**Hand-over note: home rehabilitation glove**

The customer is a consumer health brand that has its products made under contract. It wants a kit for people with a weak hand after a stroke: a pneumatic glove that bends and straightens the fingers, a table-top pump unit, a cordless trigger worn on the good hand, and an exercise ball. They plan 20,000 kits a year. It is a middle-priced product, so cost counts in every piece.

- First version: left hand, size M, wrists of 180 to 200 mm.
- Each digit moves alone or with the others. Fingers bend at least 70, 80 and 50 degrees from base to tip, the thumb 50 and 60.
- 5 N at each fingertip when closing round the ball, which is 60 to 80 mm across. Opening must overcome 3 N at the fingertip.
- One finger closes within 2 s, all five within 8 s.
- Air on the patient's side never exceeds 170 kPa. The hand goes free when power fails or the hose comes off, and a tug of 50 N at most frees the hose.
- Pump unit within 200 x 160 x 90 mm without the hose, and 1.2 kg. Glove with hose: 350 g. The hose reaches 0.8 m.
- One hour of treatment per charge, from the customer's own adapter: 13.5 V, 2 A (27 W), 5.5 x 2.1 mm plug.
- The unit is carried about the home: bumps of 10 g. Its control face must wipe clean.
- The trigger works from 2 m.
- IEC 60601-1 with its home-use part.

We build it with our usual means: machining, press work, plastics and rubber moulding, die casting, extrusion, springs, printing, cut-and-sew and electronics assembly, plus catalogue suppliers of pneumatics, motors, cells and fasteners.

---

## What a finger asks for

Round the ball, a fingertip stands about 75 mm from its base knuckle, so 5 N there is 0.38 N m. An actuator on the back of the finger works about 24 mm above the knuckle's axis and must push with 16 N.

Travel is the harder half. From the resting curl (15, 25 and 30 degrees) to a full fist (80, 90 and 60), the back of a finger grows by about 63 mm: 160 degrees, or 2.8 rad, on levers of 21 to 24 mm.

## A bellows along the back

Air chambers on the palm side would sit where the ball has to go, so the actuator lies on the back. Pressure lengthens it and the finger curls; vacuum shortens it and the finger opens. The wearer's own knuckles are the hinges.

A smooth elastic tube loses. It would have to stretch by half over 126 mm of free length. With a 0.8 mm wall at 14 mm diameter that takes about 35 mm2 x 8.5 MPa x 0.5 = 150 N, and the air gives 23 N. Folds give the travel by bending. One bellows per knuckle also loses: 14 bellows have 28 ends to seal, five have ten.

Each finger bellows has six groups of five folds (the little finger's and the thumb's have five groups), so each fold opens by just over 2 mm. Crests are 18 mm and roots 10.6 mm. The mean diameter of 14.3 mm is 161 mm2, and 150 kPa on it makes 24 N. I rate it at 22 N in the resting curl, which is 0.52 N m at the base knuckle. Stretching the folds takes its share: I estimate 16 N left round the ball and 9 N in a tight fist.

The material is TPU of 70 Shore A. Blow moulding would thin the crests and leave the necks to chance. I want 0.8 mm in the folds and 1.25 mm in the middle necks, so the bellows are injection moulded, open at both ends so that the core is held at both. The part is then blown off its core: 9.0 mm roots pass 15.6 mm crests, a stretch of 73%. That step needs proving first. Three moulds serve fingers, little finger and thumb.

## Holding it to a soft hand

Twenty-eight PA6 collars and five tip caps carry the bellows. A neck of 12 mm is pinched through an 8.6 mm gap in the collar's side and springs round again, so collars can be tacked to a digit's back while it still lies open, before the bellows goes in. At these numbers (560,000 collars a year) moulding is the only sensible process.

The cloth must stretch between collars yet take the push back to the hand. Knit 1 mm thick does the first. A 1.2 mm polyester cord in each digit's side seam, level with the knuckles, does the second: 400 N of cord against 25 N at relief pressure. The price is that the collars ride along the finger in a fist, by an estimated 12 mm, and 18 mm on the little finger.

Panels are die-cut flat and sewn over lasts. Hook tapes close the palm strap and the cuff, whose ends lap or part to suit wrists of 172 to 205 mm.

At the mouth, a barbed ABS nipple squeezes the neck against the first collar. Air pushes it out with 90 mm2 x 0.17 MPa = 15 N; barbs good for 40 N and solvent cement hold it. A cemented stopper shuts the tip.

## Keeping weight off the wrist

Valves on the glove would need only one hose, but five coils and their block weigh 95 g against about 60 g of tube saved, and they bring live leads to the patient. The valves stay in the unit, and five tubes run to the hand.

Tubes of 7 mm with a 4 mm bore serve the fingers. Carried on for the full metre of hose they would weigh about 155 g, against 75 g for 5 mm tubes with a 3 mm bore, and the glove would reach 380 g. A small ABS block on the wrist therefore joins the two sizes with bought nipples, and its ribs grip the tubes.

## One pump for both directions

A second pump for vacuum would add 265 g. Even with the whole changeover block left out, the unit would weigh 1,080 + 265 - 72 = 1,273 g, over the limit. One 5 L/min diaphragm pump does both jobs: four valves join the fingers to its outlet or inlet and open the other port to the room, and five more choose the digits. All nine are open at rest, so loss of power vents the hand. A 170 kPa relief valve backs up the electronic limit.

A stretched finger bellows with its hose holds about 33 mL. Filling it to 150 kPa takes nearly 60 mL of pumped air. The pump moves 83 mL/s unloaded and perhaps half that on average, so about 1.5 s for one finger and 6.5 s for five.

The pump hangs in a rubber sleeve, with bumpers that limit its head.

## A plug that lets go

The five tubes end in one PA6 plug, square above and with rounded lower corners, so that it fits one way. O-rings sit in the socket behind a plate, so air acts only on the port area: 71 mm2 x 0.17 MPa = 12 N. A sprung acetal latch with a 60 degree face holds against that and yields at an estimated 45 N. A microswitch senses the plug.

## Housing, face and supply

Two PC-ABS V0 shells with 2.4 mm walls suit the safety standard and moulding at this volume. The PC face is moulded round a single window piece, so there is no open joint to wipe around. Thirteen touch keys work through it by springs on the control board.

Pump, valves and electronics draw about 1.7 A at most, so a 2.6 Ah pack lasts 1.5 h. The adapter's 13.5 V is too close to a full pack's 12.6 V for the charger, so a step-up stage feeds it 15 V.

The trigger is a radio button in a stretch pouch on a hook-and-loop strap. The ball is two welded TPE halves.

## Building and opening it

The backs, loop panel, palm band, cuff and palm strap are sewn together first. Each digit then gets its collars, its pocket, the stoppered bellows from the side and, last, the nipple. In the unit, everything heavy is screwed into the bottom shell and the boards hang in the upper one. Leads between them are 120 mm longer than their run, so the lid can lie beside the base. No two plugs on the power board are alike. The four case screws lie under glued feet, which keeps users out but makes a battery change a workshop job.

## Check against the brief

- Each digit alone or with the others: met, one valve for each.
- Wrist 180 to 200 mm: met, 172 to 205 mm.
- Finger and thumb angles: laid out for 80, 90, 60 and 60, 70 degrees; to be tested on hands.
- 5 N round the ball: estimated 5 N, no margin; to be tested. If it falls short, the larger folds asked for below must close at more than 90 kPa. It falls off in a tight fist.
- Opening against 3 N: missed near the open end. At -70 kPa I expect 8.5 N of pull in the resting curl, 0.2 N m, or 2 N at the fingertip. From there to a straight finger the folds are squeezed by another 27 mm, which leaves about 5 N, or 1 N at the fingertip. 3 N there takes 0.3 N m, or 13 N of pull. The missing 8 N / 0.07 MPa = 114 mm2, so the folds must grow by at least 70% in area; whether they then still fit side by side and stand the vacuum has to be worked out.
- 2 s and 8 s: 1.5 s and 6.5 s estimated with the present folds. With 70% more volume they would take up to 2.6 s and 11 s to fill to 150 kPa, so the larger folds must close at about 90 kPa: the same push, for little more air than now. To be tested.
- 170 kPa: missed if a finger is forced or the electronic limit fails, otherwise to be tested. The relief valve is set to it, so it passes the pump's flow only above it. It also sits before the finger valves, so air trapped behind a shut one can then rise higher. Each of the five lines needs a relief valve of its own between finger valve and socket, set above that lower closing pressure but wide open by 170. The unit has 120 g in hand for them, but only 13 mm of tube lies free there, so it may need part of the 20 mm that the brief leaves in its length. Vacuum has no such valve: the little finger's folds may flatten before the pump reaches its -88 kPa, so the electronic limit matters.
- Free hand without power or hose: met by open valves and open ports.
- Release under 50 N: 45 N estimated; to be tested.
- Unit size: met as drawn, 170 x 140 x 80 mm against 200 x 160 x 90, with the switch under 4 mm proud; to be checked again with the five relief valves.
- Mass: met in the budget as drawn, 1,080 g of 1,200 and 300 g of 350; to be added up again with the relief valves and the larger folds, for which the glove has 50 g in hand.
- Hose 0.8 m: met, 1 m.
- One hour per charge: met, 1.5 h with a new pack. Adapter: met, charging draws 1.35 A of its 2 A through a 5.5 x 2.1 mm socket; whether it is itself approved to IEC 60601-1 is still to be asked of the customer.
- Ball 60 to 80 mm: met, 69 mm.
- Wipe-clean face: no open joints, but eight keys have rings sunk 0.3 mm; to be tested.
- 10 g bumps, 2 m radio range, IEC 60601-1 with its home-use part: to be tested.
- Cost: not costed; to be added up piece by piece, at 20,000 kits a year, before release.

Two more trade-offs are mine. All knuckles of a digit share one pressure, so the stiffest joint moves last. The thumb closes on the side of the index finger, not against the fingertips.

I have yet to put the two changes, for opening and for trapped air, into the model that follows. Both hold up its release: the first because the bellows moulds depend on it, the second because no patient should wear the glove without it.

design.py (build123d, millimetres) builds the pieces and their assembly, and ends with product, the parts list, where each made piece names the folder of its shop programs. Its other words: bodies: what moves as one, the first standing still; joins: how the copies of a body hold; joints: a tree, each at 0 in the pose drawn; holds_by: the pair that keeps a setting, or hand, or load; followers: pushed along until they touch; cables: drawn only; order: each copy with the way it comes from, and how far; show: about six seconds of the product at work; stands: false if it is held, hung or bolted down; mounted: what a wall, door or bench holds; comes_out: pulls right out; beside: lies by the product; slings: cloth or cord fast to two bodies; bends: pressed aside as the other moves; limbs: a latch, tab or flap that bends as part of its piece; yearly: how many are made in a year; spec: the ratings, loads, sizes and flows of such a product; drives: what moves each axis; tools: tool points with their payload. Part 1 of 3:

FILE: design.py
"""Pneumatic hand rehabilitation glove (left, size M) with its pump unit, mirror strap and grip ball."""

import math
from bisect import bisect
from functools import cache, partial
from itertools import accumulate

from build123d import *


UP = (Align.CENTER, Align.CENTER, Align.MIN)
DOWN = (Align.CENTER, Align.CENTER, Align.MAX)
DRAFT = 1
SLIGHT_DRAFT = 0.6


def curve(radius, turn):
    """A stretch of a way, as (length, turn)."""
    return radius * math.radians(turn), turn


# ---------------------------------------------------------------- glove sizes
# The glove's frame: x toward the thumb, y toward the palm, z along the fingers, zero at the cuff's edge.

CREST_D, ROOT_D, FOLDS, FOLD_WALL = 18, 10.6, 5, 0.8
CREST_R, ROOT_R = 0.7, 0.2  # the folds are vees with straight flanks
INNER_CREST_R, MIDDLE_NECK_WALL = 0.15, 1.25
NECK_D, NECK_WALL, FOLD_FOOT = 12, 0.8, (0.4, 0.9)  # a neck runs on this far past its collar, outside and inside
RING_L, RING_SUNK = 1.6, 0.2  # the ring in the middle of each neck
STEM_D, KNOB_D, KNOB_L = 10, 12.5, 3  # the end in the tip cap
STOPPER_D, STOPPER_BORE, STOPPER_FLOOR, STOPPER_LEAD = 8.8, 4, 2.5, 0.5  # it shuts that end, and keeps the stem round in its cap
BEAD_D, BEAD_L = 14, 1  # the bead round the mouth lies behind the first collar
SHANK_D, BARB_D, NOSE_D, BARBS = 10.7, 11.1, 9.8, (-2, 2.5)  # two barbs squeeze the first neck against its collar and hold 40 N; the air pushes with 15 N
INLET_BORE, INLET_FLANGE = 7.5, (12, 1.4)

COLLAR_D, COLLAR_L, COLLAR_GRIP = 18, 9, 0.1
COLLAR_GAP, MOUTH_FLARE, MOUTH_LIP = 8.6, 26, 5.5  # a soft neck is pinched in from the side, and springs round again behind the lip
SOLE, SOLE_W = 13, 16  # from the bellows' axis to the cloth; width of a collar's foot
RIB_PITCH, RIB_DEPTH, FLANK_RIBS = 6, 0.4, 13  # degrees round a collar, mm, steps down a flank
FOOT_CORE = (11, 2.9, 9.6)  # length, width and place of the slot that cores the foot out
# A flange at each end of the foot is tacked to the cloth like a button, while the back lies open: before pockets and bellows go on.
FLANGE, NEEDLE_D, NEEDLE_PITCH = (10, 1.2, 3.8), 1.5, 5
CAP_L, CAP_WALL, POCKET_LIP = 11.5, 2, 4.4
NECK_L = COLLAR_L / 2

TUBE_D, TUBE_BORE, TUBE_FLARE = 7, 4, 8  # from the wrist block to the fingers, where it swells over the inlet's barb
HOSE_D, HOSE_BORE = 5, 3  # from the plug to the wrist block, and inside the unit
BARB_L, BARB_GRIP = 8, 0.6  # a 3 mm tube is stretched to 4.1 on the shank and 4.5 on the barb

# Digits. Places along a run count in collars from the inlet, which is 0. Folds are the stretches between two collars, as (length, curve).
# Sections lie at the third collar, midway and at the tip: half width, height of the back over the side seams, depth and lean of the pad under them.
# A back leaves the hand between its two root places, and a pocket runs from its mouth to the tip.
FINGER = dict(bellows="Bellows", folds=[(21, turn) for turn in (21, 7, 13, 12, 21, 27)], knuckles=[1.55, 3.35, 4.7],
              sections=[(11, 10.5, 18, 0.4), (10.5, 8.5, 15.5, 0.3), (11, 6.5, 11, 0)], root=(1, 1.6), mouth=3.8)
LITTLE = dict(bellows="Short bellows", folds=[(20, turn) for turn in (20, 5, 17, 22, 21)], knuckles=[1.55, 2.75, 4.15],
              sections=[(10, 10, 14, 0), (10, 8, 12.5, 0), (10, 6.5, 10, 0)], root=(1.4, 1.9), mouth=3.1)
THUMB = dict(bellows="Thumb bellows", folds=[(21, 29), (17, 23), (16, 9), (18, 10), (22, 19)], knuckles=[2.35, 3.7],
             sections=[(13.5, 8.5, 12, 0), (14, 15.5, 11.5, 0), (13, 12, 10.5, 0)], root=(1.65, 2), mouth=2)
KINDS = {"Finger": FINGER, "Little finger": LITTLE, "Thumb": THUMB}
DIGITS = {  # kind; place of the third collar; its roll, splay and pitch; twist of the two collars on the back of the hand
    "little": ("Little finger", (-84.5, -23.5, 134.5), (-9, -17.5, 3.5), (-21, -12)),
    "ring": ("Finger", (-68, -33, 148.5), (-21, -14.5, 2.5), (9, 0)),
    "middle": ("Finger", (-38, -39.5, 156.5), (-2, -5, 2.5), (11, 0)),
    "index": ("Finger", (-5.5, -34, 151.5), (11, -1.5, 3), (-8, 0)),
    "thumb": ("Thumb", (60, 0.5, 115), (94, 13, -6), (-50, -4)),
}
KIND = {digit: sizes[0] for digit, sizes in DIGITS.items()}
KNUCKLES = {  # name, whole range, angle as drawn
    "Finger": [("base", 80, 15), ("middle", 90, 25), ("tip", 60, 30)],
    "Little finger": [("base", 80, 15), ("middle", 90, 25), ("tip", 60, 30)],
    "Thumb": [("base", 60, 10), ("tip", 70, 15)],
}
ACROSS = (-1, 0, -0.1)  # the way of the four fingers' base knuckles, which close side by side
CLOSING = {"little": 0, "ring": 13, "middle": 0, "index": -12, "thumb": -10}  # any other knuckle's axis, turned about the digit from its collars

# Cloth. Every panel is die-cut flat and laps its neighbours; it takes its shape as it is sewn over a last.
# A digit is one back and one pocket of stretch knit, joined edge to edge by a seam along both sides and round the tip.
# The backs run on over the hand, edge to edge between the bellows, and are sewn under the loop panel
CLOTH, KNIT, LAP, PRESSED = 2, 1, 5, 0.2
ARCH = [(0, 1), (0.4, 0.93), (0.7, 0.72), (0.89, 0.38), (1, 0)]  # half of a back or a pad, in shares of its width and height
TIP_DOME = 15  # from the last collar to the tip, which is half a place
CUFF_FOOT, LOOP_FOOT, CUFF_TOP, LOOP_TOP, HEM_Y = 2, 44, 52, 104, 12
# Edges and middles of the backs where they pass under the loop panel, from the little finger's side, and how their edges run on from there
UNDER_LOOP = [(-87, 6), (-80, -3.5), (-64, -14), (-54, -18), (-44, -19), (-32, -17.5), (-20, -14.5), (3, -13), (28, -9), (41, -3), (39, 8)]
VALLEYS = [[(-88.5, 2.5, 116), (-90.5, 0.5, 128)], [(-65, -12.5, 119), (-68, -7, 135)], [(-44.5, -22, 124), (-47, -17, 142)],
           [(-21, -19, 124), (-22.5, -15, 142)], [(18, -11, 121), (5, -10, 139)]]
THUMB_ROOT = [[(33.5, -11.5, 111.5), (39.5, -13.5, 120)], [(39.5, 10.5, 108.5), (38, 12.5, 114)]]
WRIST = {  # height: outline from the thumb's side over the back and the little finger's side to the palm
    20: [(29, 12), (21, -8), (2, -17), (-13, -16.5), (-26.5, -16.5), (-38.5, -10), (-41, 3.5), (-30, 15), (-8, 25.5), (15, 31)],
    36: [(29, 12), (21, -8), (2, -17), (-13, -16.5), (-26.5, -16.5), (-38, -10), (-40, 3.5), (-29.5, 14.5), (-8, 25), (15, 31)],
    50: [(29, 12), (20.5, -7.5), (2, -15.5), (-13.5, -16.5), (-27, -16), (-38.5, -9.5), (-41, 4), (-30.5, 15), (-8, 25.5), (15, 31)],
    70: [(31.5, 13), (20, -2), (0.5, -10.5), (-22, -13.5), (-41.5, -12), (-57, -3), (-60, 10), (-46, 25), (-15, 32), (18, 32)],
    88: [(37.5, 1), (23.5, -7.5), (-5.5, -10.5), (-30, -14.5), (-53.5, -15), (-74.5, -3), (-79, 13), (-60, 31), (-22, 35), (20, 30)],
    108: [(46, -0.5), (24, -11), (-6, -16), (-33.5, -21), (-57.5, -19), (-80, -6.5), (-91, 8), (-70, 23), (-28, 23), (22, 22)],
}
KNUCKLE_ROWS = {  # the hand between the loop panel and the fingers
    96: [(36, 2), (22, -5), (-6, -9.5), (-32, -14), (-54, -13.5), (-74.5, -2), (-82, 10), (-64, 25), (-25, 27.5), (18, 24)],
    116: [(41, 1), (24, -8), (-6, -14), (-34, -17.5), (-57, -14.5), (-76, -4.5), (-82, 7), (-66, 18), (-28, 18.5), (17, 19)],
    132: [(30, 2), (12, -3), (-7, -14), (-36, -17), (-58, -12), (-76, -4), (-80, 5), (-66, 11), (-32, 7), (9, 10)],
}

# The palm strap is hooked onto the loop panel, swells over the root of the thumb and is pinched into a pleat in the web.
# Each row runs across it, from the fingers' side to the thumb's.
PALM_STRAP = [
    [(-19, -16, 63), (-12.5, -17, 59), (-7.5, -16.5, 54.5)],
    [(-22, -15, 69), (-11, -16, 63), (-1, -16, 57)],
    [(-21.5, -14.5, 76), (-8.5, -14.5, 68), (5, -14.5, 59.5)],
    [(-17, -13.5, 82.5), (-3, -12.5, 73), (10.5, -11.5, 63.5)],
    [(-8, -13, 86), (5, -11, 79), (17.5, -9.5, 72)],
    [(1, -13, 91.5), (15, -13.5, 87), (27, -10.5, 83.5)],
    [(4.5, -17, 104), (22.5, -17, 101.5), (36.5, -14, 97.5)],
    [(7.5, -17, 115), (18, -19.5, 114), (28, -20, 112), (37, -19.5, 111.5), (44, -17, 110.5)],
    [(11.5, -15.5, 124), (23.5, -18.5, 124), (33, -19, 120.5), (41, -19.5, 122), (45.5, -17.5, 122)],
    [(14, -12.5, 133), (23, -14, 130.5), (30, -13.5, 127.5), (37, -16.5, 129.5), (41, -17, 132)],
    [(14, -8, 138.5), (18.5, -8, 136), (25, -10.5, 131), (30, -11.5, 134.5), (32, -11, 139.5)],
    [(10.5, 1, 144.5), (13.5, 2, 137.5), (17, 0, 134.5), (21.5, -5, 136), (24, -8, 140.5)],
    [(10, 6, 144), (11.5, 7.5, 138.5), (14.5, 6, 135.5), (19, 3, 137.5), (20.5, 1.5, 140)],
    [(7.5, 11.5, 141.5), (10, 12, 137), (13.5, 11.5, 134.5), (17, 11, 134.5), (20, 10.5, 135.5)],
    [(5.5, 17, 138), (9, 17, 134.5), (13, 17.5, 132), (17, 17.5, 131), (21, 18, 131)],
]
PALM_BAND = [  # from the strap's end across the palm to the little finger's side
    [(7, 13, 138.5), (13.5, 12.5, 133), (20, 12.5, 133.5)],
    [(5.5, 16.5, 136.5), (12.5, 17, 130.5), (20.5, 17.5, 130)],
    [(1, 19, 130.5), (8.5, 22.5, 124.5), (17.5, 24, 122.5)],
    [(-8, 18, 126), (-1, 23, 117), (7, 26, 111)],
    [(-22, 19, 121), (-16, 24, 110), (-10, 30, 100)],
    [(-44, 20.5, 116), (-41, 27.5, 104), (-38, 33.5, 93)],
    [(-66, 23, 109), (-63, 28.5, 97), (-58, 31.5, 86)],
    [(-84, 17, 105), (-80.5, 20, 94), (-73.5, 21, 84)],
    [(-90, 8, 103), (-85.5, 8.5, 93), (-78, 8.5, 84)],
]
HOOK_ROWS = 15  # how far the hook tape reaches up the strap, in steps of its mesh
HOOK_BOX = [(2, -13, 92), (14.5, -12, 87), (-0.5, -14, 61.5), (-8, -14, 63.5)]  # the stitches that hold it
WEB_ROWS = 10, 9  # where the bindings of the strap's two edges start

# Cuff and tab: the way that each lies, as (length, turn), and its pattern, as (place along it, one edge, the other edge).
# The cuff opens flat. Its ends meet under the tab, which is sewn to the first; they lap on a thin wrist and part on a thick one: 172 to 205 mm inside
CUFF_WAY = [curve(20, 30), (37.2, 0), curve(17, 155), (25, 0), curve(30, 90), curve(20, 80)]
CUFF_L, CUFF_BACK = (sum(length for length, _ in CUFF_WAY[:count]) for count in (6, 4))
CUFF = dict(way=CUFF_WAY, pattern=[(s, -CUFF_TOP, -CUFF_FOOT) for s in (0, CUFF_L)], thickness=CLOTH)
CUFF_HOLE = (CUFF_BACK + 6, -19.3, 6)  # for the driver of the wrist block's screw
CUFF_TAB = dict(
    way=[(23.2, 40), (45, 115), (14, 0)],
    pattern=[(0, -34, -22), (3, -43, -13), (10, -51, -5), (22, -57, 0), (36, -60, 1), (82, -52, -2)],
    thickness=3)
HOOKS_T, STRAP_HOOKS = 1, (32, 24)  # each hook tape is 6.5 cm2 or more, and holds 65 N
CUFF_HOOKS = [(0, -32, -24), (4, -41, -15), (11, -47, -9), (28, -48, -8)]  # the pattern of the tape under the tab
CUFF_Y = -17.5  # of its flat back
TAB_PLACE = Pos(25.6, -9, 0) * Rot(0, 0, 50) * Rot(0, 90, 0)
BINDING_D, HEM_D, STITCH_D = 3, 2, 0.9
STAY_D = 1.2  # a digit's side seam is stitched over a polyester cord of 400 N, which takes the bellows' push back to the hand
CUFF_HEMS = [(-90, -38), (14, 38)]  # where the stitches along the cuff's edge show, from its back

# Wrist block; its own frame has z up from the cloth and y toward the fingers.
BLOCK_W, BLOCK_L, BLOCK_H, BLOCK_EDGE, BLOCK_WALL = 62, 41, 22, 6, 2
BLOCK_PITCH, BLOCK_AXIS = 9.6, 13
BLOCK_BASE, BLOCK_GATE, BLOCK_SCREW_X = 3.2, 50, 25.5
NIPPLE_WAIST, NIPPLE_FLANGE, NIPPLE_NECK = 5, 7.5, 2.3
GRIP_Y, TUBE_SQUEEZE = 4.9, 0.2  # ribs squeeze each tube onto its nipple behind the barb
BLOCK_TACKS = [(sx * 4.5, sy * 12.5) for sx in (-1, 1) for sy in (-1, 1)]  # four bar tacks, of 100 N each, sew the base to the cuff
BLOCK_PLACE = Pos(-19.5, CUFF_Y - CLOTH / 2 + PRESSED, 21.5) * Rot(0, 5, 0) * Rot(90, 0, 0)

# The hand that wears the glove
SKIN, DIGIT_SKIN = CLOTH + 0.05, KNIT + 0.15
CREASE = 8.5  # a knuckle's room, from its axis
WEB, WEB_R = (3, 0, 134), 9.5  # the flesh beside the index finger, which the palm strap lies on

# ---------------------------------------------------------------- pump unit sizes
# The unit's frame: x to the right of the panel, y away from the glove socket, z up from the table.
UNIT_W, UNIT_L, UNIT_H, CORNER_R, BOW_R = 170, 140, 80, 32, 380
WALL, FOOT_H, SEAM_Z, RIM_Z, PANEL_T, SKIRT_T = 2.4, 3, 31, 74, 2, 1.4
FLOOR_Z, DECK_Z, SIDE_X = FOOT_H + WALL, UNIT_H - PANEL_T, UNIT_W / 2
BASE_R, PANEL_R = 6, 1.5
LIP_H, LIP_T, PLAY, RIB_T = 2.5, 1.1, 0.15, 1.4
LONG_SCREW, SOCKET_SCREW, SMALL_SCREW = (2.9, 9.5), (2.9, 13), (2.2, 6.5)  # thread-forming
BIG_PILOT, SMALL_PILOT, BIG_CLEAR, SMALL_CLEAR = 2.3, 1.75, 3.4, 2.6
BIG_BOSS, SMALL_BOSS, PILOT_DEPTH, POST_CORE = 6, 4.8, 10, 4.4
CASE_SCREWS = [(sx * 71, sy * 43) for sx in (-1, 1) for sy in (-1, 1)]  # under the feet
TOWER_BORE = 6.6
VENTS, VENT = [(-50 + 5 * k, 51) for k in range(6)], (16, 1.6)

# Panel
POWER_KEY = (-39.5, -16)
ROUND_KEYS = [(-63, -31.5), (-47, -37), (-30, -37), (-14, -31.5), (4, -35), (19.5, -35), (35, -35)]
FINGER_KEYS = [(-1, 19.5), (14, 28), (30.5, 32), (48, 18.5), (56, -9.5)]
KEYS, LIT_KEYS = [POWER_KEY, *ROUND_KEYS, *FINGER_KEYS], [POWER_KEY, *FINGER_KEYS]
KEY_RING, POWER_RING, RING_LINE, RING_DEPTH = 10.5, 13, 1, 0.3  # the rings that the keys are found by
DISPLAY_X, DIGIT_Y, DIGIT_STEPS = -40.5, 30.5, (-16.7, -6.9, 6.9, 16.7)
SEGMENT_X, SEGMENT_Y, STROKE = 3.5, 4, 1.3
GAUGE, GAUGE_PITCH = (-59.5, 44.5), 2.6
MODE_Y, MODE_PITCH = 14.5, 13
ARC_Y, ARC_R, ARC_STEP = 4.5, 75, 4.8
MASK = [(-71, 2), (-11, 2), (-11, 50), (-64, 50), (-64, 36), (-71, 28)]
# All windows are one moulding, and the panel is moulded round it, so the face has no crevice.
MASK_T, WINDOW_T, LENS_D, KEY_PAD, WINDOW_TIE, WINDOW_DRAFT = 4.4, 1, 4.6, 10, 4, 2
KEY_SPRING = dict(wire=0.5, outer=9, active_coils=2, free_length=7, fitted_length=MASK_T)

# Boards
BOARD_T = 1.6
CONTROL_Z = DECK_Z - WINDOW_T - MASK_T - BOARD_T
CONTROL_BOARD = [(-75, -34), (-61, -44), (63, -44), (63, 51), (-65, 51), (-65, 37), (-75, 28)]
CONTROL_SCREWS = [(-69, -18), (-4, 45), (56, 43), (54, -37), (-26, -24)]
POWER_Z = 60  # its parts hang under it
POWER_BOARD = [(-38, -8), (38, -8), (38, 61), (-38, 61)]
POWER_SCREWS = [(-32, 56), (32, 56), (-8, -3), (16, -3)]
POST_HOLE = 7.5
POWER_PLUGS = {  # a plug's mouth on the board's edge, the way that it faces, its JST series and its pins; no two are alike
    "pump": (-38, 46, 180, "PH", 2), "battery": (-38, 35, 180, "XH", 3), "link": (-38, 16, 180, "PH", 8),
    "socket": (-32.5, -8, 270, "PH", 4), "bank": (-19.3, -8, 270, "PH", 6), "sensor": (4, -8, 270, "PH", 3), "changeover": (28, -8, 270, "PH", 5),
    "switch": (38, 8, 0, "XH", 4), "jack": (38, 46, 0, "XH", 2)}
PLUG_PITCH = {"PH": 2, "XH": 2.5}
AERIAL_D, AERIAL_L, AERIAL_WIRE, AERIAL_TURNS, AERIAL_LEG = 4, 13, 0.4, 22, 4.5  # a helix for 433 MHz, over board that is free of copper
POWER_FEED = (30, 35)
LINK_PLUG, PLUG_AXIS = (-60, -6, 180), 2.5

# Air circuit
PORT_Z, PORT_PITCH = 20.5, 9
PUMP_X, PUMP_Y, PUMP_Z, PUMP_PORTS, PUMP_PORT_Y = 37, 36, 26, (42, 58), -1
MOTOR_D, MOTOR_L, CRANK_L, CRANK_W = 34, 52, 26, 34
SLEEVE_T, SLEEVE_L, SLEEVE_GRIP = 3, 36, 0.5
SLEEVE_X = PUMP_X - SLEEVE_L / 2  # the crankcase stops on the sleeve one way, and on a bumper the other
EAR_X, EAR_Y, EAR_W, EAR_SQUEEZE, WASHER = 11, 25.6, 11.6, 0.5, (11, 0.8, 3.7)
PUMP_POST_Z = PUMP_Z + SLEEVE_T / 2 - EAR_SQUEEZE  # the washers seat on the posts, which pass through the rubber ears
EARS = [(sx * EAR_X, sy * EAR_Y) for sx in (-1, 1) for sy in (-1, 1)]
PUMP_SCREWS = [(SLEEVE_X + x, PUMP_Y + y) for x, y in EARS]
STOP_X, STOP_Y, STOP_Z, STOP_W = PUMP_X + CRANK_L + FOOT_H + 0.5, PUMP_Y - 4.5, PUMP_Z - 4, 13
SPIGOT_L, SPIGOT_BORE = 6, 2
BANK_Y, BANK_PITCH, BANK, COIL = -8.5, 10.5, (72, 15, 14), (10, 13, 20)
BANK_Z = PORT_Z - BANK[2] / 2
COMMON_X, SENSOR_X, RELIEF_X, PORT_THREAD = -31, 31, -31, (5, 4)  # sensor and relief valve screw into M5 ports
BANK_SCREWS, BANK_SCREW, BANK_TAPPED = [(sx * 16.5, 4) for sx in (-1, 1)], (3, 8), 8
SENSOR_L, RELIEF_L, FITTING_D, HEXAGON_L = 12, 14, 8, 4
CHANGEOVER, CHANGEOVER_X, CHANGEOVER_Y, LUG_Y, LUG_T = (28, 24, 14), sum(PUMP_PORTS) / 2, -43, 16, 2.4
CHANGEOVER_PORT_Z, CHANGEOVER_COMMON = 3.5, (9, 10.5)  # 18 mm of free hose lie between the pump's ports and these
CHANGEOVER_SCREWS = [(CHANGEOVER_X, CHANGEOVER_Y + sy * LUG_Y) for sy in (-1, 1)]
PLATE, PLATE_T, PLATE_Y = (70, 41), 1.5, BANK_Y - 5.5
PLATE_SCREWS = [(sx * 30, PLATE_Y + sy * 15.5) for sx in (-1, 1) for sy in (-1, 1)]

# Battery
CELL_D, PACK_L, BATTERY_X, BATTERY_Z = 18.4, 68, -60, FLOOR_Z + 2
CLAMP, CLAMP_SCREW_Y, PAD, PAD_SQUEEZE = (14, 88), 39, (14, 50, 4), 1.3
CLAMP_Z = BATTERY_Z + CELL_D * (1 + math.sqrt(3) / 2) + PAD[2] - PAD_SQUEEZE
CLAMP_SCREWS = [(BATTERY_X, sy * CLAMP_SCREW_Y) for sy in (-1, 1)]

# Glove plug and socket: z = 0 on the ports' axes, y = 0 at the socket's mouth.
PLUG_W, PLUG_LOW, PLUG_HIGH, PLUG_CURVE, GRIP_L = 45, 4.6, 9.6, 4, 22
WAFFLE, WAFFLE_PITCH, WAFFLE_FLOOR = 2.9, 4.3, 2
NOSE_L, PORT_L, PORT_D, AIRWAY = 14, 7, 4.25, 2.3
WAFFLE_Y, NOSE_LEAD, OPENING_LEAD = -4.1, 1.2, 2  # the chamfers take a plug that is offered 3 mm off
# The O-rings lie in the socket, behind the seal plate, so the air pushes the plug out by its ports' area alone: 12 N at 170 kPa
RING_BORE, RING_CORD, GLAND_D, GLAND_L, SEAL_T, SEAL_TAB = 4, 1.5, 6.6, 2.1, 1.6, 34  # O-ring 4 x 1.5, squeezed 20%
GLAND_Y = NOSE_L + SEAL_T + 0.1
SOCKET_WALL, SOCKET_L, SOCKET_PLAY, SOCKET_TOP, WING_X, WING_ROWS, WING_T = 1.6, NOSE_L + 10.5, 0.15, 11.2, 30, (6, 20), 2.4
SOCKET_Y = -UNIT_L / 2 + WALL + 1.6
WINGS = [(sx * WING_X, y) for sx in (-1, 1) for y in WING_ROWS]
SOCKET_SCREWS = [(x, SOCKET_Y + y) for x, y in WINGS]
COVER_L, COVER_T, COVER_RIB, CUP_D, CUP_BORE = 28, 2, 4, 9, 6.2
# The latch (8.5 N/mm) draws the plug home, and bears with 12 N at full lift. With the O-rings' drag the plug goes in with 25 N and comes out with 45 N
LATCH_W, LATCH_ROOT, LATCH_SLIT, LATCH_BITE, LATCH_PRELOAD, LATCH_IN, LATCH_OUT = 14, 24, 1.2, 1.2, 0.2, 30, 60
NOTCH_Y = WAFFLE_Y + 1.5 * WAFFLE_PITCH
MICROSWITCH, MICRO_PITCH, MICRO_HOLE, MICRO_TOP = (12.8, 6.5, 5.8), 6.5, 2, 5  # sub-miniature long-stroke lever switch
LEVER, LEVER_HINGE, LEVER_FREE, LEVER_STOP = (10.8, 0.3, 3.2), (-5.4, 5.3), 28, 2
MICRO_Y, MICRO_Z = NOSE_L + 6.4, 5.2  # it switches at 8.4 +- 0.8, which leaves 1.2 mm of overtravel at least; the lever stops at 5.8
LEVER_PRESSED = math.degrees(math.asin((MICRO_Y - NOSE_L - LEVER_HINGE[1] - LEVER[1] / 2) / LEVER[0]))

JACK_Y, JACK_NECK, JACK_FACE, JACK_L = 13, 12, 14, 12  # barrel socket 5.5 x 2.1
SWITCH_Y, SWITCH_Z, SWITCH_HOLE, SWITCH_BEZEL, SWITCH_LIP, SWITCH_DEPTH, SWITCH_TAB = -16, 20, 15, 18, 1.8, 12, 7  # round rocker switch
ROCKER_D, ROCKER_TIP = 12.2, 10
SWITCH_KEY = (2.2, 8.3)  # width and reach of the notch under the bezel, whose rib keeps the switch from turning

# ---------------------------------------------------------------- accessories
# Mirror strap, 290 mm long and folded twice: x runs from its tip, and an edge is given as (place, half width).
# The hooks under its tip cling anywhere on the loop face of its tail, round a palm of 170 to 235 mm.
BAND_L, BAND_FOLD = 110, 3
BAND_TOP = [(0, 5), (9, 13), (14, 19), (94, 19), (100, 16), (BAND_L, 16)]
BAND_TAIL = [(20, 16), (83, 16), (91, 9)]
BAND_Z = 4 * BAND_FOLD + CLOTH
POUCH_X, POUCH_L, POUCH_W, POUCH_HEM, POUCH_SLOPE, POUCH_R = 14, 80, 38, 3, 10, 3
STRAP_STITCHES = [[(13, -13), (7, -8), (3.5, 0), (7, 8), (13, 13)], *([(x, y) for x in (97, BAND_L)] for y in (-13, 13))]  # inside the binding, at tip and fold
CASE, CASE_WALL, CASE_SKIN, CASE_X = (72, 25, 9.5), 1.2, 1.2, 57
RADIO_BOARD, RADIO_X, RADIO_Z, RADIO_T, HEAD_ROOM = (31, 21.5), 18.7, 3, 1, 2
RADIO_SCREWS, RADIO_RESTS, BUTTON_X, USB_W = [(-5.5, -7.6), (12.5, 7.6)], [(-5.5, 8), (13, -8)], -3.5, 9
KEY_L, KEY_W, KEY_SLIT, KEY_GAP, TACT_H = 20, 8.6, 1.2, 0.45, 2.5  # the springy key in the case's lid
KEY_ROOT = RADIO_X + BUTTON_X + KEY_W / 2 - KEY_L
KEY_TRAVEL = round(math.degrees(KEY_GAP / KEY_L), 1)
CELL_PLUG, RADIO_FEED = (-RADIO_BOARD[0] / 2, -7.4), (-8.8, 9.4)
STRAP_CELL, STRAP_CELL_X = (32, 20, 5), -16  # 502030
TOE_W, TOE_T, TOE_PITCH, TOE_DROP = 6, 1.2, 11, 1.6  # the lid's two toes hook into windows at the cell's end, and hold 70 N

# The ball is two halves, welded at its smooth band
BALL_R, BALL_WALL, SPIKE_H, SPIKE_D, SPIKE_TIP = 27.5, 2, 7, 5, 1.2
TONGUE_H, TONGUE_ARC = 1.5, 170
SPIKE_RINGS = {13: 24, 27: 22, 41: 18, 55: 14, 69: 9, 82: 3}  # latitude: spikes

# ---------------------------------------------------------------- where things are
GLOVE = Pos(0, 0, 268) * Rot(0, 5, 0) * Rot(-90, 0, 0)
UNIT = Pos(38, 1, 0)
BALL = Pos(-22, 124.5, 33.5) * Rot(-90, 0, 0)
STRAP = Pos(24.5, 119, 0) * Rot(0, 0, -2)


# ---------------------------------------------------------------- helpers
def swing(length, turn):
    """The move along an arc that starts along z and turns toward y."""
    if not turn:
        return Pos(0, 0, length)
    radius = length / math.radians(turn)
    return Pos(0, radius, 0) * Rot(-turn, 0, 0) * Pos(0, -radius, 0)


def along(way, s):
    """The place at distance s along a way of (length, turn) arcs."""
    place = Location()
    for length, turn in way:
        if s <= length:
            return place * swing(s, turn * s / length if s > 0 else 0)
        place, s = place * swing(length, turn), s - length
    return place * Pos(0, 0, s)


def bellows_way(kind):
    return [arc for folds in KINDS[kind]["folds"] for arc in ((NECK_L, 0), folds, (NECK_L, 0))]


def necks(kind):
    """How far along a bellows its collars lie."""
    return [0, *accumulate(length + COLLAR_L for length, _ in KINDS[kind]["folds"])]


def tip_of(kind):
    return len(KINDS[kind]["folds"])


def station(kind, k):
    """The place of collar number k, seen from the third collar."""
    return along(bellows_way(kind), necks(kind)[2]).inverse() * along(bellows_way(kind), necks(kind)[k])


def digit_place(digit):
    _, at, (roll, splay, pitch), _ = DIGITS[digit]
    return Pos(*at) * Rot(0, 0, roll) * Rot(0, splay, 0) * Rot(-pitch, 0, 0)


def ridge(kind, u):
    """The top of a digit's cloth at the place u. It runs in one arc from collar to collar, and straight past the last."""
    if u >= tip_of(kind):
        return station(kind, tip_of(kind)) * Pos(0, SOLE - PRESSED, (u - tip_of(kind)) * 2 * TIP_DOME)
    k = int(u)
    turn, chord = KINDS[kind]["folds"][k][1], station(kind, k + 1).position - station(kind, k).position
    return station(kind, k) * swing(*curve(chord.length / 2 / math.sin(math.radians(turn / 2)), turn * (u - k))) * Pos(0, SOLE - PRESSED, 0)


def closed_spline(points):
    ring = Edge.make_spline(points, periodic=True, parameters=list(range(len(points) + 1))).geom_adaptor()
    half = len(points) // 2
    ways = [Vector(ring.DN(k, 1)) for k in (0, half)]
    halves = (points[:half + 1], ways), (points[half:] + points[:1], ways[::-1])
    return Wire([Edge.make_spline(through, ends, parameters=list(range(half + 1)), scale=False) for through, ends in halves])


def digit_section(kind, u, inset=0):
    """A digit's section at the place u: the middle between its side seams, and its sizes."""
    t = 2 * (max(u, 1.5) - 2) / (tip_of(kind) - 2) - 1
    half, back, pad_depth, slant = (b + (c - a) / 2 * t + (a + c - 2 * b) / 2 * t ** 2 for a, b, c in zip(*KINDS[kind]["sections"]))
    return ridge(kind, u) * Pos(0, back, 0), half - inset, back - inset, pad_depth - inset, max(slant, 0)


def knuckle(kind, u):
    return digit_section(kind, u)[0]


def dome(kind, u, reach, inset=0, last=86):
    """The sections that round a digit off, from the place u to the place u + reach. Its back falls away like a nail."""
    sections = []
    for t in (math.radians(last * k / 6) for k in range(1, 7)):
        place, half, back, pad_depth, slant = digit_section(kind, u + reach * math.sin(t), inset)
        sections.append((place, half * math.cos(t), back * (1 - math.sin(t) ** 2.4), pad_depth * math.cos(t), slant))
    return sections


def digit_sections(kind, start, end, inset=0):
    count = round((end - start) * 6)
    return [digit_section(kind, start + (end - start) * k / count, inset) for k in range(count + 1)]


def arch(section, side):
    """Points from seam to seam over a section's back (side -1) or under its pad (side 1)."""
    place, half, back, pad_depth, slant = section
    height, shift = (pad_depth, slant * pad_depth) if side > 0 else (-back, 0)
    return [(place * Pos(shift * y - side * half * x, height * y, 0)).position for x, y in [(-x, y) for x, y in ARCH[:0:-1]] + ARCH]


def hand_body(rows, inset=0, step=4):
    """The hand's outside through its rows, or what lies inset under it."""
    lines = [Edge.make_spline([(*at, z) for at, z in zip(column, rows)], parameters=list(rows)).geom_adaptor() for column in zip(*rows.values())]
    grid = []
    for z in range(min(rows), max(rows) + 1, step):
        points = [Vector(line.Value(z)) for line in lines]
        ring = Edge.make_spline(points, periodic=True, parameters=list(range(len(points) + 1))).geom_adaptor()
        grid.append([(Vector(ring.Value(k / 2)), Vector(0, 0, 1).cross(Vector(ring.DN(k / 2, 1))).normalized()) for k in range(2 * len(points))])
    sections = []
    for i, row in enumerate(grid):
        rises = [after[0] - before[0] for after, before in zip(grid[min(i + 1, len(grid) - 1)], grid[max(i - 1, 0)])]
        sections.append(closed_spline([point - outward * inset * math.hypot(1, rise.dot(outward) / rise.Z) for (point, outward), rise in zip(row, rises)]))
    return Solid.make_loft(sections)


def span(x=(-200, 200), y=(-200, 200), z=(-200, 400)):
    """The box between the given limits."""
    return Solid.make_box(x[1] - x[0], y[1] - y[0], z[1] - z[0], Plane((x[0], y[0], z[0])))


def cloth_mesh(rows, step=3, columns=17):
    """Close rows of points on the smooth face through some rows."""
    rows = [[line @ (k / (columns - 1)) for k in range(columns)] for line in (Edge.make_spline([Vector(p) for p in row]) for row in rows)]
    run = [0, *accumulate(sum((q - p).length for p, q in zip(a, b)) / columns for a, b in zip(rows, rows[1:]))]
    lines = [Edge.make_spline(list(column), parameters=run).geom_adaptor() for column in zip(*rows)]
    places = [a + (b - a) * k / count for a, b in zip(run, run[1:]) for count in [math.ceil((b - a) / step)] for k in range(count)]
    return [[Vector(line.Value(s)) for line in lines] for s in places + run[-1:]]


def hump(top, edges, shape):
    """Points from one edge over a ridge to the other."""
    left, right = ([(top * Pos(edge.X * x, edge.Y * (1 - y), edge.Z * x)).position for x, y in shape] for edge in ((top.inverse() * Pos(*at)).position for at in edges))
    return left[:0:-1] + right


@cache
def loop_bed():
    """The face under the loop panel that the backs are sewn to."""
    return hand_body(WRIST, CLOTH - PRESSED).shell()


@cache
def back_mesh(digit):
    """A digit's back, from under the loop panel over the hand to the tip."""
    kind, n, place = KIND[digit], list(DIGITS).index(digit), digit_place(digit)
    root = KINDS[kind]["root"]
    rows = [[loop_bed().closest_points(line @ (k / 8))[0] for k in range(9)]
            for line in (Edge.make_spline([(x, y, z) for x, y in UNDER_LOOP[2 * n:2 * n + 3]]) for z in (LOOP_TOP - LAP, LOOP_TOP - LAP / 2, LOOP_TOP))]
    for u, edges, shape in zip(root, zip(*(THUMB_ROOT if kind == "Thumb" else VALLEYS[n:n + 2])), ([(x, 1 - x * x) for x, _ in ARCH], ARCH)):
        rows.append(hump(place * ridge(kind, u), edges, shape))
    sections = digit_sections(kind, root[1] + 0.4, tip_of(kind)) + dome(kind, tip_of(kind), 0.5, last=72)
    return cloth_mesh(rows + [arch((place * at, *sizes), -1) for at, *sizes in sections])


def pocket_mesh(kind):
    sections = digit_sections(kind, KINDS[kind]["mouth"], tip_of(kind))
    return cloth_mesh([arch(section, 1) for section in sections + dome(kind, tip_of(kind), 0.5)])


def hooks_mesh():
    return [[at + Vector(0, KNIT - PRESSED, 0) for at in row[2:-2]] for row in cloth_mesh(PALM_STRAP)[1:HOOK_ROWS]]


def facing(at, way):
    """The frame of a panel, whose z is the way that it faces."""
    return Plane(at, Vector(way).cross(Vector(1, 0, 0)), way).location


PANELS = {  # a panel's outer face, its thickness and its frame
    **{f"{digit.capitalize()} back": (partial(back_mesh, digit), KNIT, digit_place(digit) * ridge(kind, tip_of(kind) - 0.85) * facing((0, 0, 0), (0, -1, 0))) for digit, kind in KIND.items()},
    **{f"{kind} pocket": (partial(pocket_mesh, kind), KNIT, ridge(kind, tip_of(kind) - 1) * facing((0, 0, 0), (sizes["sections"][1][-1] * 0.7, 1, 0))) for kind, sizes in KINDS.items()},
    "Palm strap": (partial(cloth_mesh, PALM_STRAP), KNIT, facing((0, 0, LOOP_TOP), (1, -3, 4))),
    "Palm band": (partial(cloth_mesh, PALM_BAND), KNIT, facing((0, 0, LOOP_TOP), (-3, 8, 2))),
    "Palm hooks": (hooks_mesh, HOOKS_T, facing((0, 0, LOOP_TOP), (0, -1, 0))),
}


def cloth_face(name):
    mesh, _, frame = PANELS[name]
    plane = Plane(frame)
    return Face.make_surface_from_array_of_points([[plane.to_local_coords(at) for at in row] for row in mesh()], tol=0.03)


def shaped_cloth(name):
    face = cloth_face(name)
    with BuildPart() as cloth:
        thicken(face, -math.copysign(PANELS[name][1], face.normal_at().Z))
    return cloth.part


def strap_rows(strap, step=2):
    """A strap's pattern at even steps along its edges, with its corners eased."""
    rows = strap["pattern"]
    for _ in range(3):
        rows = [rows[0], *(tuple(p + (q - p) * f for p, q in zip(a, b)) for a, b in zip(rows, rows[1:]) for f in (0.2, 0.8)), rows[-1]]
    run = [0, *accumulate(max(math.hypot(b[0] - a[0], b[k] - a[k]) for k in (1, 2)) for a, b in zip(rows, rows[1:]))]
    count, out = round(run[-1] / step), []
    for s in [run[-1] * k / count for k in range(count + 1)]:
        i = min(bisect(run, s), len(run) - 1)
        out.append(tuple(p + (q - p) * (s - run[i - 1]) / (run[i] - run[i - 1]) for p, q in zip(rows[i - 1], rows[i])))
    return out


def cut_strap(strap):
    """A die-cut strap, laid along its way."""
    t = strap["thickness"] / 2
    with BuildPart() as band:
        add(Solid.make_loft([Wire.make_polygon([(along(strap["way"], s) * Pos(x, y, 0)).position for x, y in ((a, -t), (b, -t), (b, t), (a, t))]) for s, a, b in strap_rows(strap)]))
    return band.part


def hook_tape(strap, pattern):
    """A hook tape as a strap of its own, which follows the inner face of the one that it is sewn to."""
    way, left, gap = [], pattern[-1][0], (strap["thickness"] + HOOKS_T) / 2
    for length, turn in strap["way"]:
        share, left = min(left / length, 1), left - length
        way += [(share * (length - gap * math.radians(turn)), share * turn)] * (share > 0)
    stretch = sum(length for length, _ in way) / pattern[-1][0]
    return dict(way=way, pattern=[(s * stretch, a, b) for s, a, b in pattern], thickness=HOOKS_T, place=Pos(0, gap, 0))


def barb_outline(bore, length):
    """Half section of a tail for a tube of that bore, from its root."""
    r = (bore + BARB_GRIP) / 2
    return [(0, 0), (r + 0.25, 0), (r + 0.15, length - 3.3), (r + 0.45, length - 3), (r, length), (0, length)]


def barb(bore, length=BARB_L):
    with BuildPart(mode=Mode.PRIVATE) as tail:
        with BuildSketch(Plane.XZ):
            Polygon(*barb_outline(bore, length), align=None)
        revolve(axis=Axis.Z)
    return tail.part


def lean(height, draft=DRAFT):
    """How far a drafted face moves over that height."""
    return abs(height) * math.tan(math.radians(draft))


def pin(d, length, draft=SLIGHT_DRAFT):
    """A drafted round that is d across at z = 0 and narrows toward z = length."""
    cone = Solid.make_cone(d / 2, d / 2 - lean(length, draft), abs(length))
    return cone if length > 0 else cone.rotate(Axis.X, 180)


def pad(length, width, height, corner=0, draft=DRAFT):
    """A drafted block that has these sizes at z = 0 and narrows toward z = height."""
    with BuildPart(mode=Mode.PRIVATE) as block:
        with BuildSketch():
            RectangleRounded(length, width, corner) if corner else Rectangle(length, width)
        extrude(amount=abs(height), taper=draft)
    return block.part.solid() if height > 0 else block.part.solid().rotate(Axis.X, 180)


def posts(places, root, tip, d=BIG_BOSS):
    """Screw posts from the height root to the height tip."""
    return [pin(d + 2 * lean(tip - root, SLIGHT_DRAFT), tip - root).moved(Pos(x, y, root)) for x, y in places]


def bores(places, z0, z1, d):
    return [Solid.make_cylinder(d / 2, abs(z1 - z0), Plane((x, y, min(z0, z1)))) for x, y in places]


def pilots(places, mouth, floor, d=BIG_PILOT):
    """Cored holes for thread-forming screws."""
    return [pin(d, floor - mouth).moved(Pos(x, y, mouth)) for x, y in places]


def lanes(pitch):
    """The five air channels side by side, from the little finger's to the thumb's."""
    return [pitch * (k - 2) for k in range(len(DIGITS))]


def toward(at, way):
    return Plane(at, z_dir=way).location


# ---------------------------------------------------------------- actuators
MOUTH_Z = -NECK_L - 0.1 - BEAD_L
INLET_ROOT = MOUTH_Z - INLET_FLANGE[1]


def on_bellows(kind, s):
    """The place at distance s from a bellows' first collar, in a frame whose z runs through both its ends."""
    end = along(bellows_way(kind), necks(kind)[-1]).position
    return Rot(math.degrees(math.atan2(end.Y, end.Z)), 0, 0) * along(bellows_way(kind), s)


def fold_arcs(pitch, inside):
    """The arcs of a fold's root and crest, outside or inside its wall: three points (radius, height) on each."""
    low, high, wall = ROOT_D / 2 + ROOT_R, CREST_D / 2 - CREST_R, FOLD_WALL * inside
    flank = math.atan2(high - low, pitch / 2) + math.asin((ROOT_R + CREST_R) / math.hypot(high - low, pitch / 2))
    root, crest, turns = ROOT_R + wall, INNER_CREST_R if inside else CREST_R, (-flank, 0, flank)
    high -= (wall + crest - CREST_R) / math.cos(flank)
    return [(low - root * math.cos(t), root * math.sin(t)) for t in turns], [(high + crest * math.cos(t), crest * math.sin(t)) for t in turns]


def neck_outlines(inside):
    """The mouth, a middle neck and the tip, as (radius, height) from the middle of their collars."""
    wall, foot = NECK_WALL * inside, NECK_L + FOLD_FOOT[inside]
    r, stem = NECK_D / 2 - wall, STEM_D / 2 - wall
    if inside:
        bore = NECK_D / 2 - MIDDLE_NECK_WALL
        return ([(r + 0.3, MOUTH_Z), (r, MOUTH_Z + 0.5), (r, foot)], [(bore, -foot), (bore, foot)],
                [(r, -foot), (stem, 0.4 - foot), (stem, KNOB_L)])
    ring = [(r - RING_SUNK, RING_L / 4), (r, RING_L / 2), (r, foot)]
    return ([(BEAD_D / 2, MOUTH_Z), (BEAD_D / 2, MOUTH_Z + BEAD_L), (r, MOUTH_Z + BEAD_L + 0.05), (r, foot)], [(x, -z) for x, z in ring[::-1]] + ring,
            [(r, -foot), (stem, -NECK_L), (stem, 0.1), (KNOB_D / 2, 0.9), (KNOB_D / 2, KNOB_L)])


def bellows_skin(kind, inside=False):
    """The faces of a bellows' outside or inside, and the rims of its mouth and tip. Necks, roots and crests are revolved in their places, and flanks join them."""
    mouth, neck, knob = neck_outlines(inside)
    rows = [(0, mouth, False)]
    for s, (length, _) in zip(necks(kind), KINDS[kind]["folds"]):
        arcs, end = fold_arcs(length / FOLDS, inside), s + length + COLLAR_L
        rows += [(s + NECK_L + k * length / FOLDS / 2, arcs[k % 2], True) for k in range(1, 2 * FOLDS)]
        rows.append((end, neck if end < necks(kind)[-1] else knob, False))
    faces, rims = [], []
    for s, outline, rounded in rows:
        place, points = on_bellows(kind, s), [(0, -r, z) for r, z in outline]
        edges = [Edge.make_three_point_arc(*points)] if rounded else [Edge.make_line(*ends) for ends in zip(points, points[1:])]
        faces += [place * Face.revolve(edge, 360, Axis.Z) for edge in edges]
        rims += [place * Edge.make_circle(r, Plane((0, 0, z), (0, -1, 0))) for r, z in (outline[0], outline[-1])]
    return faces + [Face.make_surface_from_curves(*pair) for pair in zip(rims[1::2], rims[2::2])], (rims[0], rims[-1])


def bellows(kind):
    (outside, rims), (inside, mouths) = bellows_skin(kind), bellows_skin(kind, inside=True)
    with BuildPart() as tube:
        add(Solid(Shell([*outside, *inside, *(Face(Wire([rim]), [Wire([mouth])]) for rim, mouth in zip(rims, mouths))])).fix())
    return tube.part


def make_bellows():
    return bellows("Finger")


def make_short_bellows():
    return bellows("Little finger")


def make_thumb_bellows():
    return bellows("Thumb")


def neck_spigot():
    """Half section of the barbed spigot that fills a bellows' first neck."""
    (first, last), shank, edge = BARBS, SHANK_D / 2, BARB_D / 2
    return [(shank, MOUTH_Z), (shank, first - 0.05), (edge, first), (shank, first + 1.5), (shank, last - 0.05), (edge, last), (NOSE_D / 2, NECK_L)]


def inlet_airway():
    return pin(INLET_BORE, MOUTH_Z - NECK_L).moved(Pos(0, 0, NECK_L)) + pin(TUBE_BORE - 1.2, INLET_ROOT - BARB_L)


def make_inlet_nipple():
    """Joins a tube to its bellows. It is pressed in up to its flange, wet with solvent cement, which seals the neck all round over 10 mm."""
    flange, tail = INLET_FLANGE[0] / 2, barb_outline(TUBE_BORE, BARB_L)[1][0]
    with BuildPart() as inlet:
        with BuildSketch(Plane.XZ):
            Polygon((0, INLET_ROOT), (tail, INLET_ROOT), (flange, INLET_ROOT + 0.15), (flange, MOUTH_Z - 0.02), *neck_spigot(), (0, NECK_L), align=None)
        revolve(axis=Axis.Z)
        with Locations((0, 0, INLET_ROOT)):
            add(barb(TUBE_BORE), rotation=(180, 0, 0))
        add(inlet_airway(), mode=Mode.SUBTRACT)
    return inlet.part

def make_tip_stopper():
    """Shuts a bellows' tip. A pin in its bore presses it in up to its flange, wet with solvent cement; the tip cap's end wall stands behind it."""
    flange_d, flange_t = INLET_FLANGE
    with BuildPart() as stopper:
        with Locations((0, 0, KNOB_L)):
            add([pin(flange_d, flange_t), pin(STOPPER_D, -NECK_L - KNOB_L)])
        chamfer(stopper.edges().group_by(Axis.Z)[0], STOPPER_LEAD)
        add(pilots([(0, 0)], KNOB_L + flange_t, STOPPER_FLOOR - NECK_L, STOPPER_BORE), mode=Mode.SUBTRACT)
    return stopper.part


def collar_outline(inset):
    """A collar's ribbed bow and its two ribbed flanks, which run down to the foot."""
    r, points = COLLAR_D / 2 - inset, []
    for k in range(-90, 91, RIB_PITCH):
        depth = RIB_DEPTH * (k // RIB_PITCH % 2 == 0)
        points.append(((r - depth) * math.sin(math.radians(k)), -(r - depth) * math.cos(math.radians(k))))
    flank = [(r + (SOLE_W - COLLAR_D) / 2 * k / FLANK_RIBS - RIB_DEPTH * (k % 2 == 0), (SOLE - inset) * k / FLANK_RIBS) for k in range(1, FLANK_RIBS + 1)]
    return points + flank + [(-x, y) for x, y in flank[::-1]]


def needle_holes(length):
    """Two holes through each flange of a collar, square to the cloth."""
    out = FLANGE[2] - NEEDLE_D / 2 - 1
    return [Solid.make_cylinder(NEEDLE_D / 2, FLANGE[1], Plane((sx * NEEDLE_PITCH / 2, SOLE - FLANGE[1], z), z_dir=(0, 1, 0)))
            for sx in (-1, 1) for z in (-NECK_L - out, length - NECK_L + out)]


def collar_seat(d, grow=0):
    """The bore that grips a neck, and its flared mouth under the bow's blunt lip."""
    half, throat = COLLAR_GAP / 2 + grow, -math.sqrt(d ** 2 - COLLAR_GAP ** 2) / 2
    out, lip = throat - COLLAR_D / 2, grow - MOUTH_LIP
    with BuildSketch(mode=Mode.PRIVATE) as seat:
        Circle((d - COLLAR_GRIP) / 2 + grow)
        Polygon((0, -half), (0, half), (throat - 0.5, half), (out, half + lean(COLLAR_D / 2, MOUTH_FLARE)), (out, -COLLAR_D / 2), (lip, -COLLAR_D / 2),
                (lip, -half - lean(MOUTH_LIP + throat, MOUTH_FLARE)), (throat - 0.5, -half), align=None)
    return Pos(0, 0, -NECK_L) * seat.sketch


def foot_depth(length):
    return min(length, CAP_L - CAP_WALL)


def collar_blank(length, seat_d, seat_l):
    """The ribbed block of a collar with its seat and sewing flanges, drafted from the end that faces the wrist."""
    (core_l, core_w, core_y), (flange_w, flange_t, flange_l) = FOOT_CORE, FLANGE
    with BuildPart(mode=Mode.PRIVATE) as blank:
        for z, inset in ((-NECK_L, 0), (length - NECK_L, lean(length))):
            with BuildSketch(Plane.XY.offset(z)):
                Polygon(*collar_outline(inset), align=None)
        loft(ruled=True)
        with BuildSketch(Plane.XY.offset(-NECK_L)):
            with Locations((0, core_y)):
                SlotOverall(core_l, core_w)
        extrude(amount=foot_depth(length), taper=SLIGHT_DRAFT, mode=Mode.SUBTRACT)
        extrude(collar_seat(seat_d), seat_l, taper=SLIGHT_DRAFT, mode=Mode.SUBTRACT)
        for z, way, inset in ((-NECK_L, -1, 0), (length - NECK_L, 1, lean(length))):
            with Locations((0, SOLE - (flange_t + inset) / 2, z)):
                add(pad(flange_w, flange_t - inset, way * flange_l, draft=SLIGHT_DRAFT))
        add(needle_holes(length), mode=Mode.SUBTRACT)
    return blank.part


def make_collar():
    return collar_blank(COLLAR_L, NECK_D, COLLAR_L)


def knob_pocket(reach=COLLAR_D):
    """The room in a tip cap that the bellows' knob enters from the side."""
    r = KNOB_D / 2 + PLAY
    with BuildPart(mode=Mode.PRIVATE) as pocket:
        with BuildSketch(Plane.XY.offset(-1)):
            Circle(r)
            edge = [(0, r), (-POCKET_LIP, r + 0.1), (-POCKET_LIP - 0.1, r + 2), (-reach, r + 2 + lean(reach))]
            Polygon((-reach, r + lean(reach)), *((x, -y) for x, y in edge[::-1]), edge[0], align=None)
        extrude(amount=CAP_L)
        with BuildSketch(Plane.XZ):
            top, wider = CAP_L - NECK_L - CAP_WALL - 0.3, lean(reach + r, SLIGHT_DRAFT)
            Polygon((r, -0.01), (r, top), (-reach, top + wider), (-reach, -wider), align=None)
        extrude(amount=COLLAR_D, both=True, mode=Mode.INTERSECT)
    return pocket.part


def make_tip_cap():
    with BuildPart() as cap:
        add(collar_blank(CAP_L, STEM_D, NECK_L))
        add(knob_pocket(), mode=Mode.SUBTRACT)
    return cap.part


# ---------------------------------------------------------------- cloth
CUFF_PLACE = Pos(0, CUFF_Y, 0) * Rot(0, 90, 0) * along(CUFF_WAY, CUFF_BACK).inverse()


def make_cuff():
    s, x, d = CUFF_HOLE
    with BuildPart() as cuff:
        add(cut_strap(CUFF))
        with Locations(along(CUFF_WAY, s) * toward((x, 0, 0), (0, 1, 0))):
            Cylinder(d / 2, 2 * CLOTH, mode=Mode.SUBTRACT)
    return cuff.part


def make_loop_panel():
    with BuildPart() as cloth:
        add(hand_body(WRIST))
        add(span(y=(-200, HEM_Y), z=(LOOP_FOOT, LOOP_TOP)), mode=Mode.INTERSECT)
        add(hand_body(WRIST, CLOTH), mode=Mode.SUBTRACT)
    return cloth.part


def make_index_back():
    return shaped_cloth("Index back")


def make_middle_back():
    return shaped_cloth("Middle back")


def make_ring_back():
    return shaped_cloth("Ring back")


def make_little_back():
    return shaped_cloth("Little back")


def make_thumb_back():
    return shaped_cloth("Thumb back")


def make_finger_pocket():
    return shaped_cloth("Finger pocket")


def make_little_finger_pocket():
    return shaped_cloth("Little finger pocket")


def make_thumb_pocket():
    return shaped_cloth("Thumb pocket")


def make_palm_band():
    return shaped_cloth("Palm band")


def make_palm_strap():
    return shaped_cloth("Palm strap")


def make_palm_hooks():
    return shaped_cloth("Palm hooks")


def make_cuff_hooks():
    return cut_strap(hook_tape(CUFF_TAB, CUFF_HOOKS))


def make_cuff_tab():
    return cut_strap(CUFF_TAB)


# ---------------------------------------------------------------- wrist block
def tube_seats(y, d, length):
    """The round seats of the five tubes in one wall of the block."""
    return [Solid.make_cylinder(d / 2, length, Plane((x, y - length / 2, BLOCK_AXIS), z_dir=(0, 1, 0))) for x in lanes(BLOCK_PITCH)]


def block_seats():
    """Seats in the walls, in the ribs that squeeze the tubes, and in the rib that traps the nipples."""
    wall_y = (BLOCK_L - BLOCK_WALL) / 2
    rows = ((wall_y, TUBE_D + 0.2), (GRIP_Y, TUBE_D + BARB_GRIP - 2 * TUBE_SQUEEZE), (0, NIPPLE_WAIST + 0.2), (-GRIP_Y, HOSE_D + BARB_GRIP - 2 * TUBE_SQUEEZE), (-wall_y, HOSE_D + 0.2))
    return [seat for y, d in rows for seat in tube_seats(y, d, 2 * BLOCK_WALL)]


def block_shape(inset):
    with BuildPart(mode=Mode.PRIVATE) as shape:
        add(pad(BLOCK_W - 2 * inset, BLOCK_L - 2 * inset, BLOCK_H - inset))
        fillet(shape.edges().filter_by(Axis.Y).group_by(Axis.Z)[-1], BLOCK_EDGE - inset)
        if not inset:
            fillet([e for e in shape.edges() if abs(e.center().Y) > BLOCK_L / 3 and e.center().Z > 1], 1)
    return shape.part


BLOCK_SCREWS = [(sx * BLOCK_SCREW_X, 0) for sx in (-1, 1)]


def make_block_cover():
    roof = BLOCK_H - BLOCK_WALL / 2
    with BuildPart() as cover:
        with Locations((0, 0, roof)):
            add(pad(BLOCK_W - BLOCK_WALL, BLOCK_WALL, BLOCK_AXIS - roof))
        with Locations([(0, sy * GRIP_Y, roof) for sy in (-1, 1)]):
            add(pad(BLOCK_W - BLOCK_WALL, RIB_T + 0.2, BLOCK_AXIS - roof))
        add(posts(BLOCK_SCREWS, roof, BLOCK_BASE, SMALL_BOSS - 0.4))
        with Locations([(sx * (BLOCK_W / 2 - BLOCK_WALL), 0, roof) for sx in (-1, 1)]):
            add(pad(2.5 * BLOCK_WALL, BLOCK_WALL - 0.2, BLOCK_BASE + 0.5 - roof))  # ties to the walls
        add(block_shape(BLOCK_WALL / 2), mode=Mode.INTERSECT)
        add(block_shape(0) - block_shape(BLOCK_WALL))
        for side in (-1, 1):
            with Locations((0, side * BLOCK_L / 2, 0)):
                add(pad(BLOCK_GATE, 3 * BLOCK_WALL, BLOCK_AXIS), mode=Mode.SUBTRACT)  # gates, which the base closes
        add(block_seats(), mode=Mode.SUBTRACT)
        add(pilots(BLOCK_SCREWS, BLOCK_BASE, BLOCK_AXIS, SMALL_PILOT), mode=Mode.SUBTRACT)
    return cover.part


def make_block_base():
    room = 2 * (BLOCK_WALL + PLAY)
    with BuildPart() as base:
        add(pad(BLOCK_W - room, BLOCK_L - room, BLOCK_BASE))
        for side in (-1, 1):
            with Locations((0, side * (BLOCK_L / 2 - BLOCK_WALL * 0.6), 0)):
                add(pad(BLOCK_GATE - 2 * PLAY, 1.2 * BLOCK_WALL, BLOCK_AXIS))
        add(pad(2 * BLOCK_SCREW_X - SMALL_BOSS - 1, BLOCK_WALL + 0.2, BLOCK_AXIS))
        with Locations([(0, sy * GRIP_Y, 0) for sy in (-1, 1)]):
            add(pad(BLOCK_GATE, RIB_T + 0.4, BLOCK_AXIS))
        add(block_seats(), mode=Mode.SUBTRACT)
        add(bores([(x, y + sy * NEEDLE_PITCH / 2) for x, y in BLOCK_TACKS for sy in (-1, 1)], 0, BLOCK_BASE, NEEDLE_D), mode=Mode.SUBTRACT)
        add(bores(BLOCK_SCREWS, 0, BLOCK_BASE, SMALL_CLEAR), mode=Mode.SUBTRACT)
        add(bores(BLOCK_SCREWS, 0, BLOCK_WALL, SMALL_BOSS - 0.2), mode=Mode.SUBTRACT)  # the heads lie clear of the cloth
    return base.part


def make_nipple():
    """Reducing hose nipple, 4 to 3 mm."""
    with BuildPart() as nipple:
        Cylinder(NIPPLE_WAIST / 2, NIPPLE_NECK)
        for bore, way in ((TUBE_BORE, 0), (HOSE_BORE, 180)):
            with Locations(Rot(way, 0, 0) * Pos(0, 0, NIPPLE_NECK / 2)):
                Cylinder(NIPPLE_FLANGE / 2, 1.2, align=UP)
                add(barb(bore, BARB_L + 1.2))
        Hole(SPIGOT_BORE / 2)
    return nipple.part


# ---------------------------------------------------------------- plug and socket
def plug_block(grow, front, back, top):
    """The plug's form between two places on y: flat above and curved below, so that it fits one way only."""
    with BuildPart(mode=Mode.PRIVATE) as block:
        with Locations((0, (front + back) / 2, 0)):
            add(pad(PLUG_W + 2 * grow, back - front, top))
            add(pad(PLUG_W + 2 * grow, back - front, -PLUG_LOW - grow))
        fillet(block.edges().filter_by(Axis.Y).group_by(Axis.Z)[0], PLUG_CURVE + grow)
    return block.part


def plug_section(grow, top):
    """The same form as a sketch, seen along the ports."""
    with BuildSketch(mode=Mode.PRIVATE) as section:
        with Locations((0, -PLUG_LOW - grow)):
            Rectangle(PLUG_W + 2 * grow, top + PLUG_LOW + grow, align=(Align.CENTER, Align.MIN))
        fillet(section.vertices().group_by(Axis.Y)[0], PLUG_CURVE + grow)
    return section.sketch


def port_places(y, way=1):
    return [toward((x, y, 0), (0, way, 0)) for x in lanes(PORT_PITCH)]


def plug_airways(way):
    """The airways from one end of the plug to its middle."""
    ends = (-GRIP_L - BARB_L, NOSE_L + PORT_L)
    return [pin(AIRWAY, (ends[1] - ends[0]) / 2).moved(place) for place in port_places(ends[way < 0], way)]
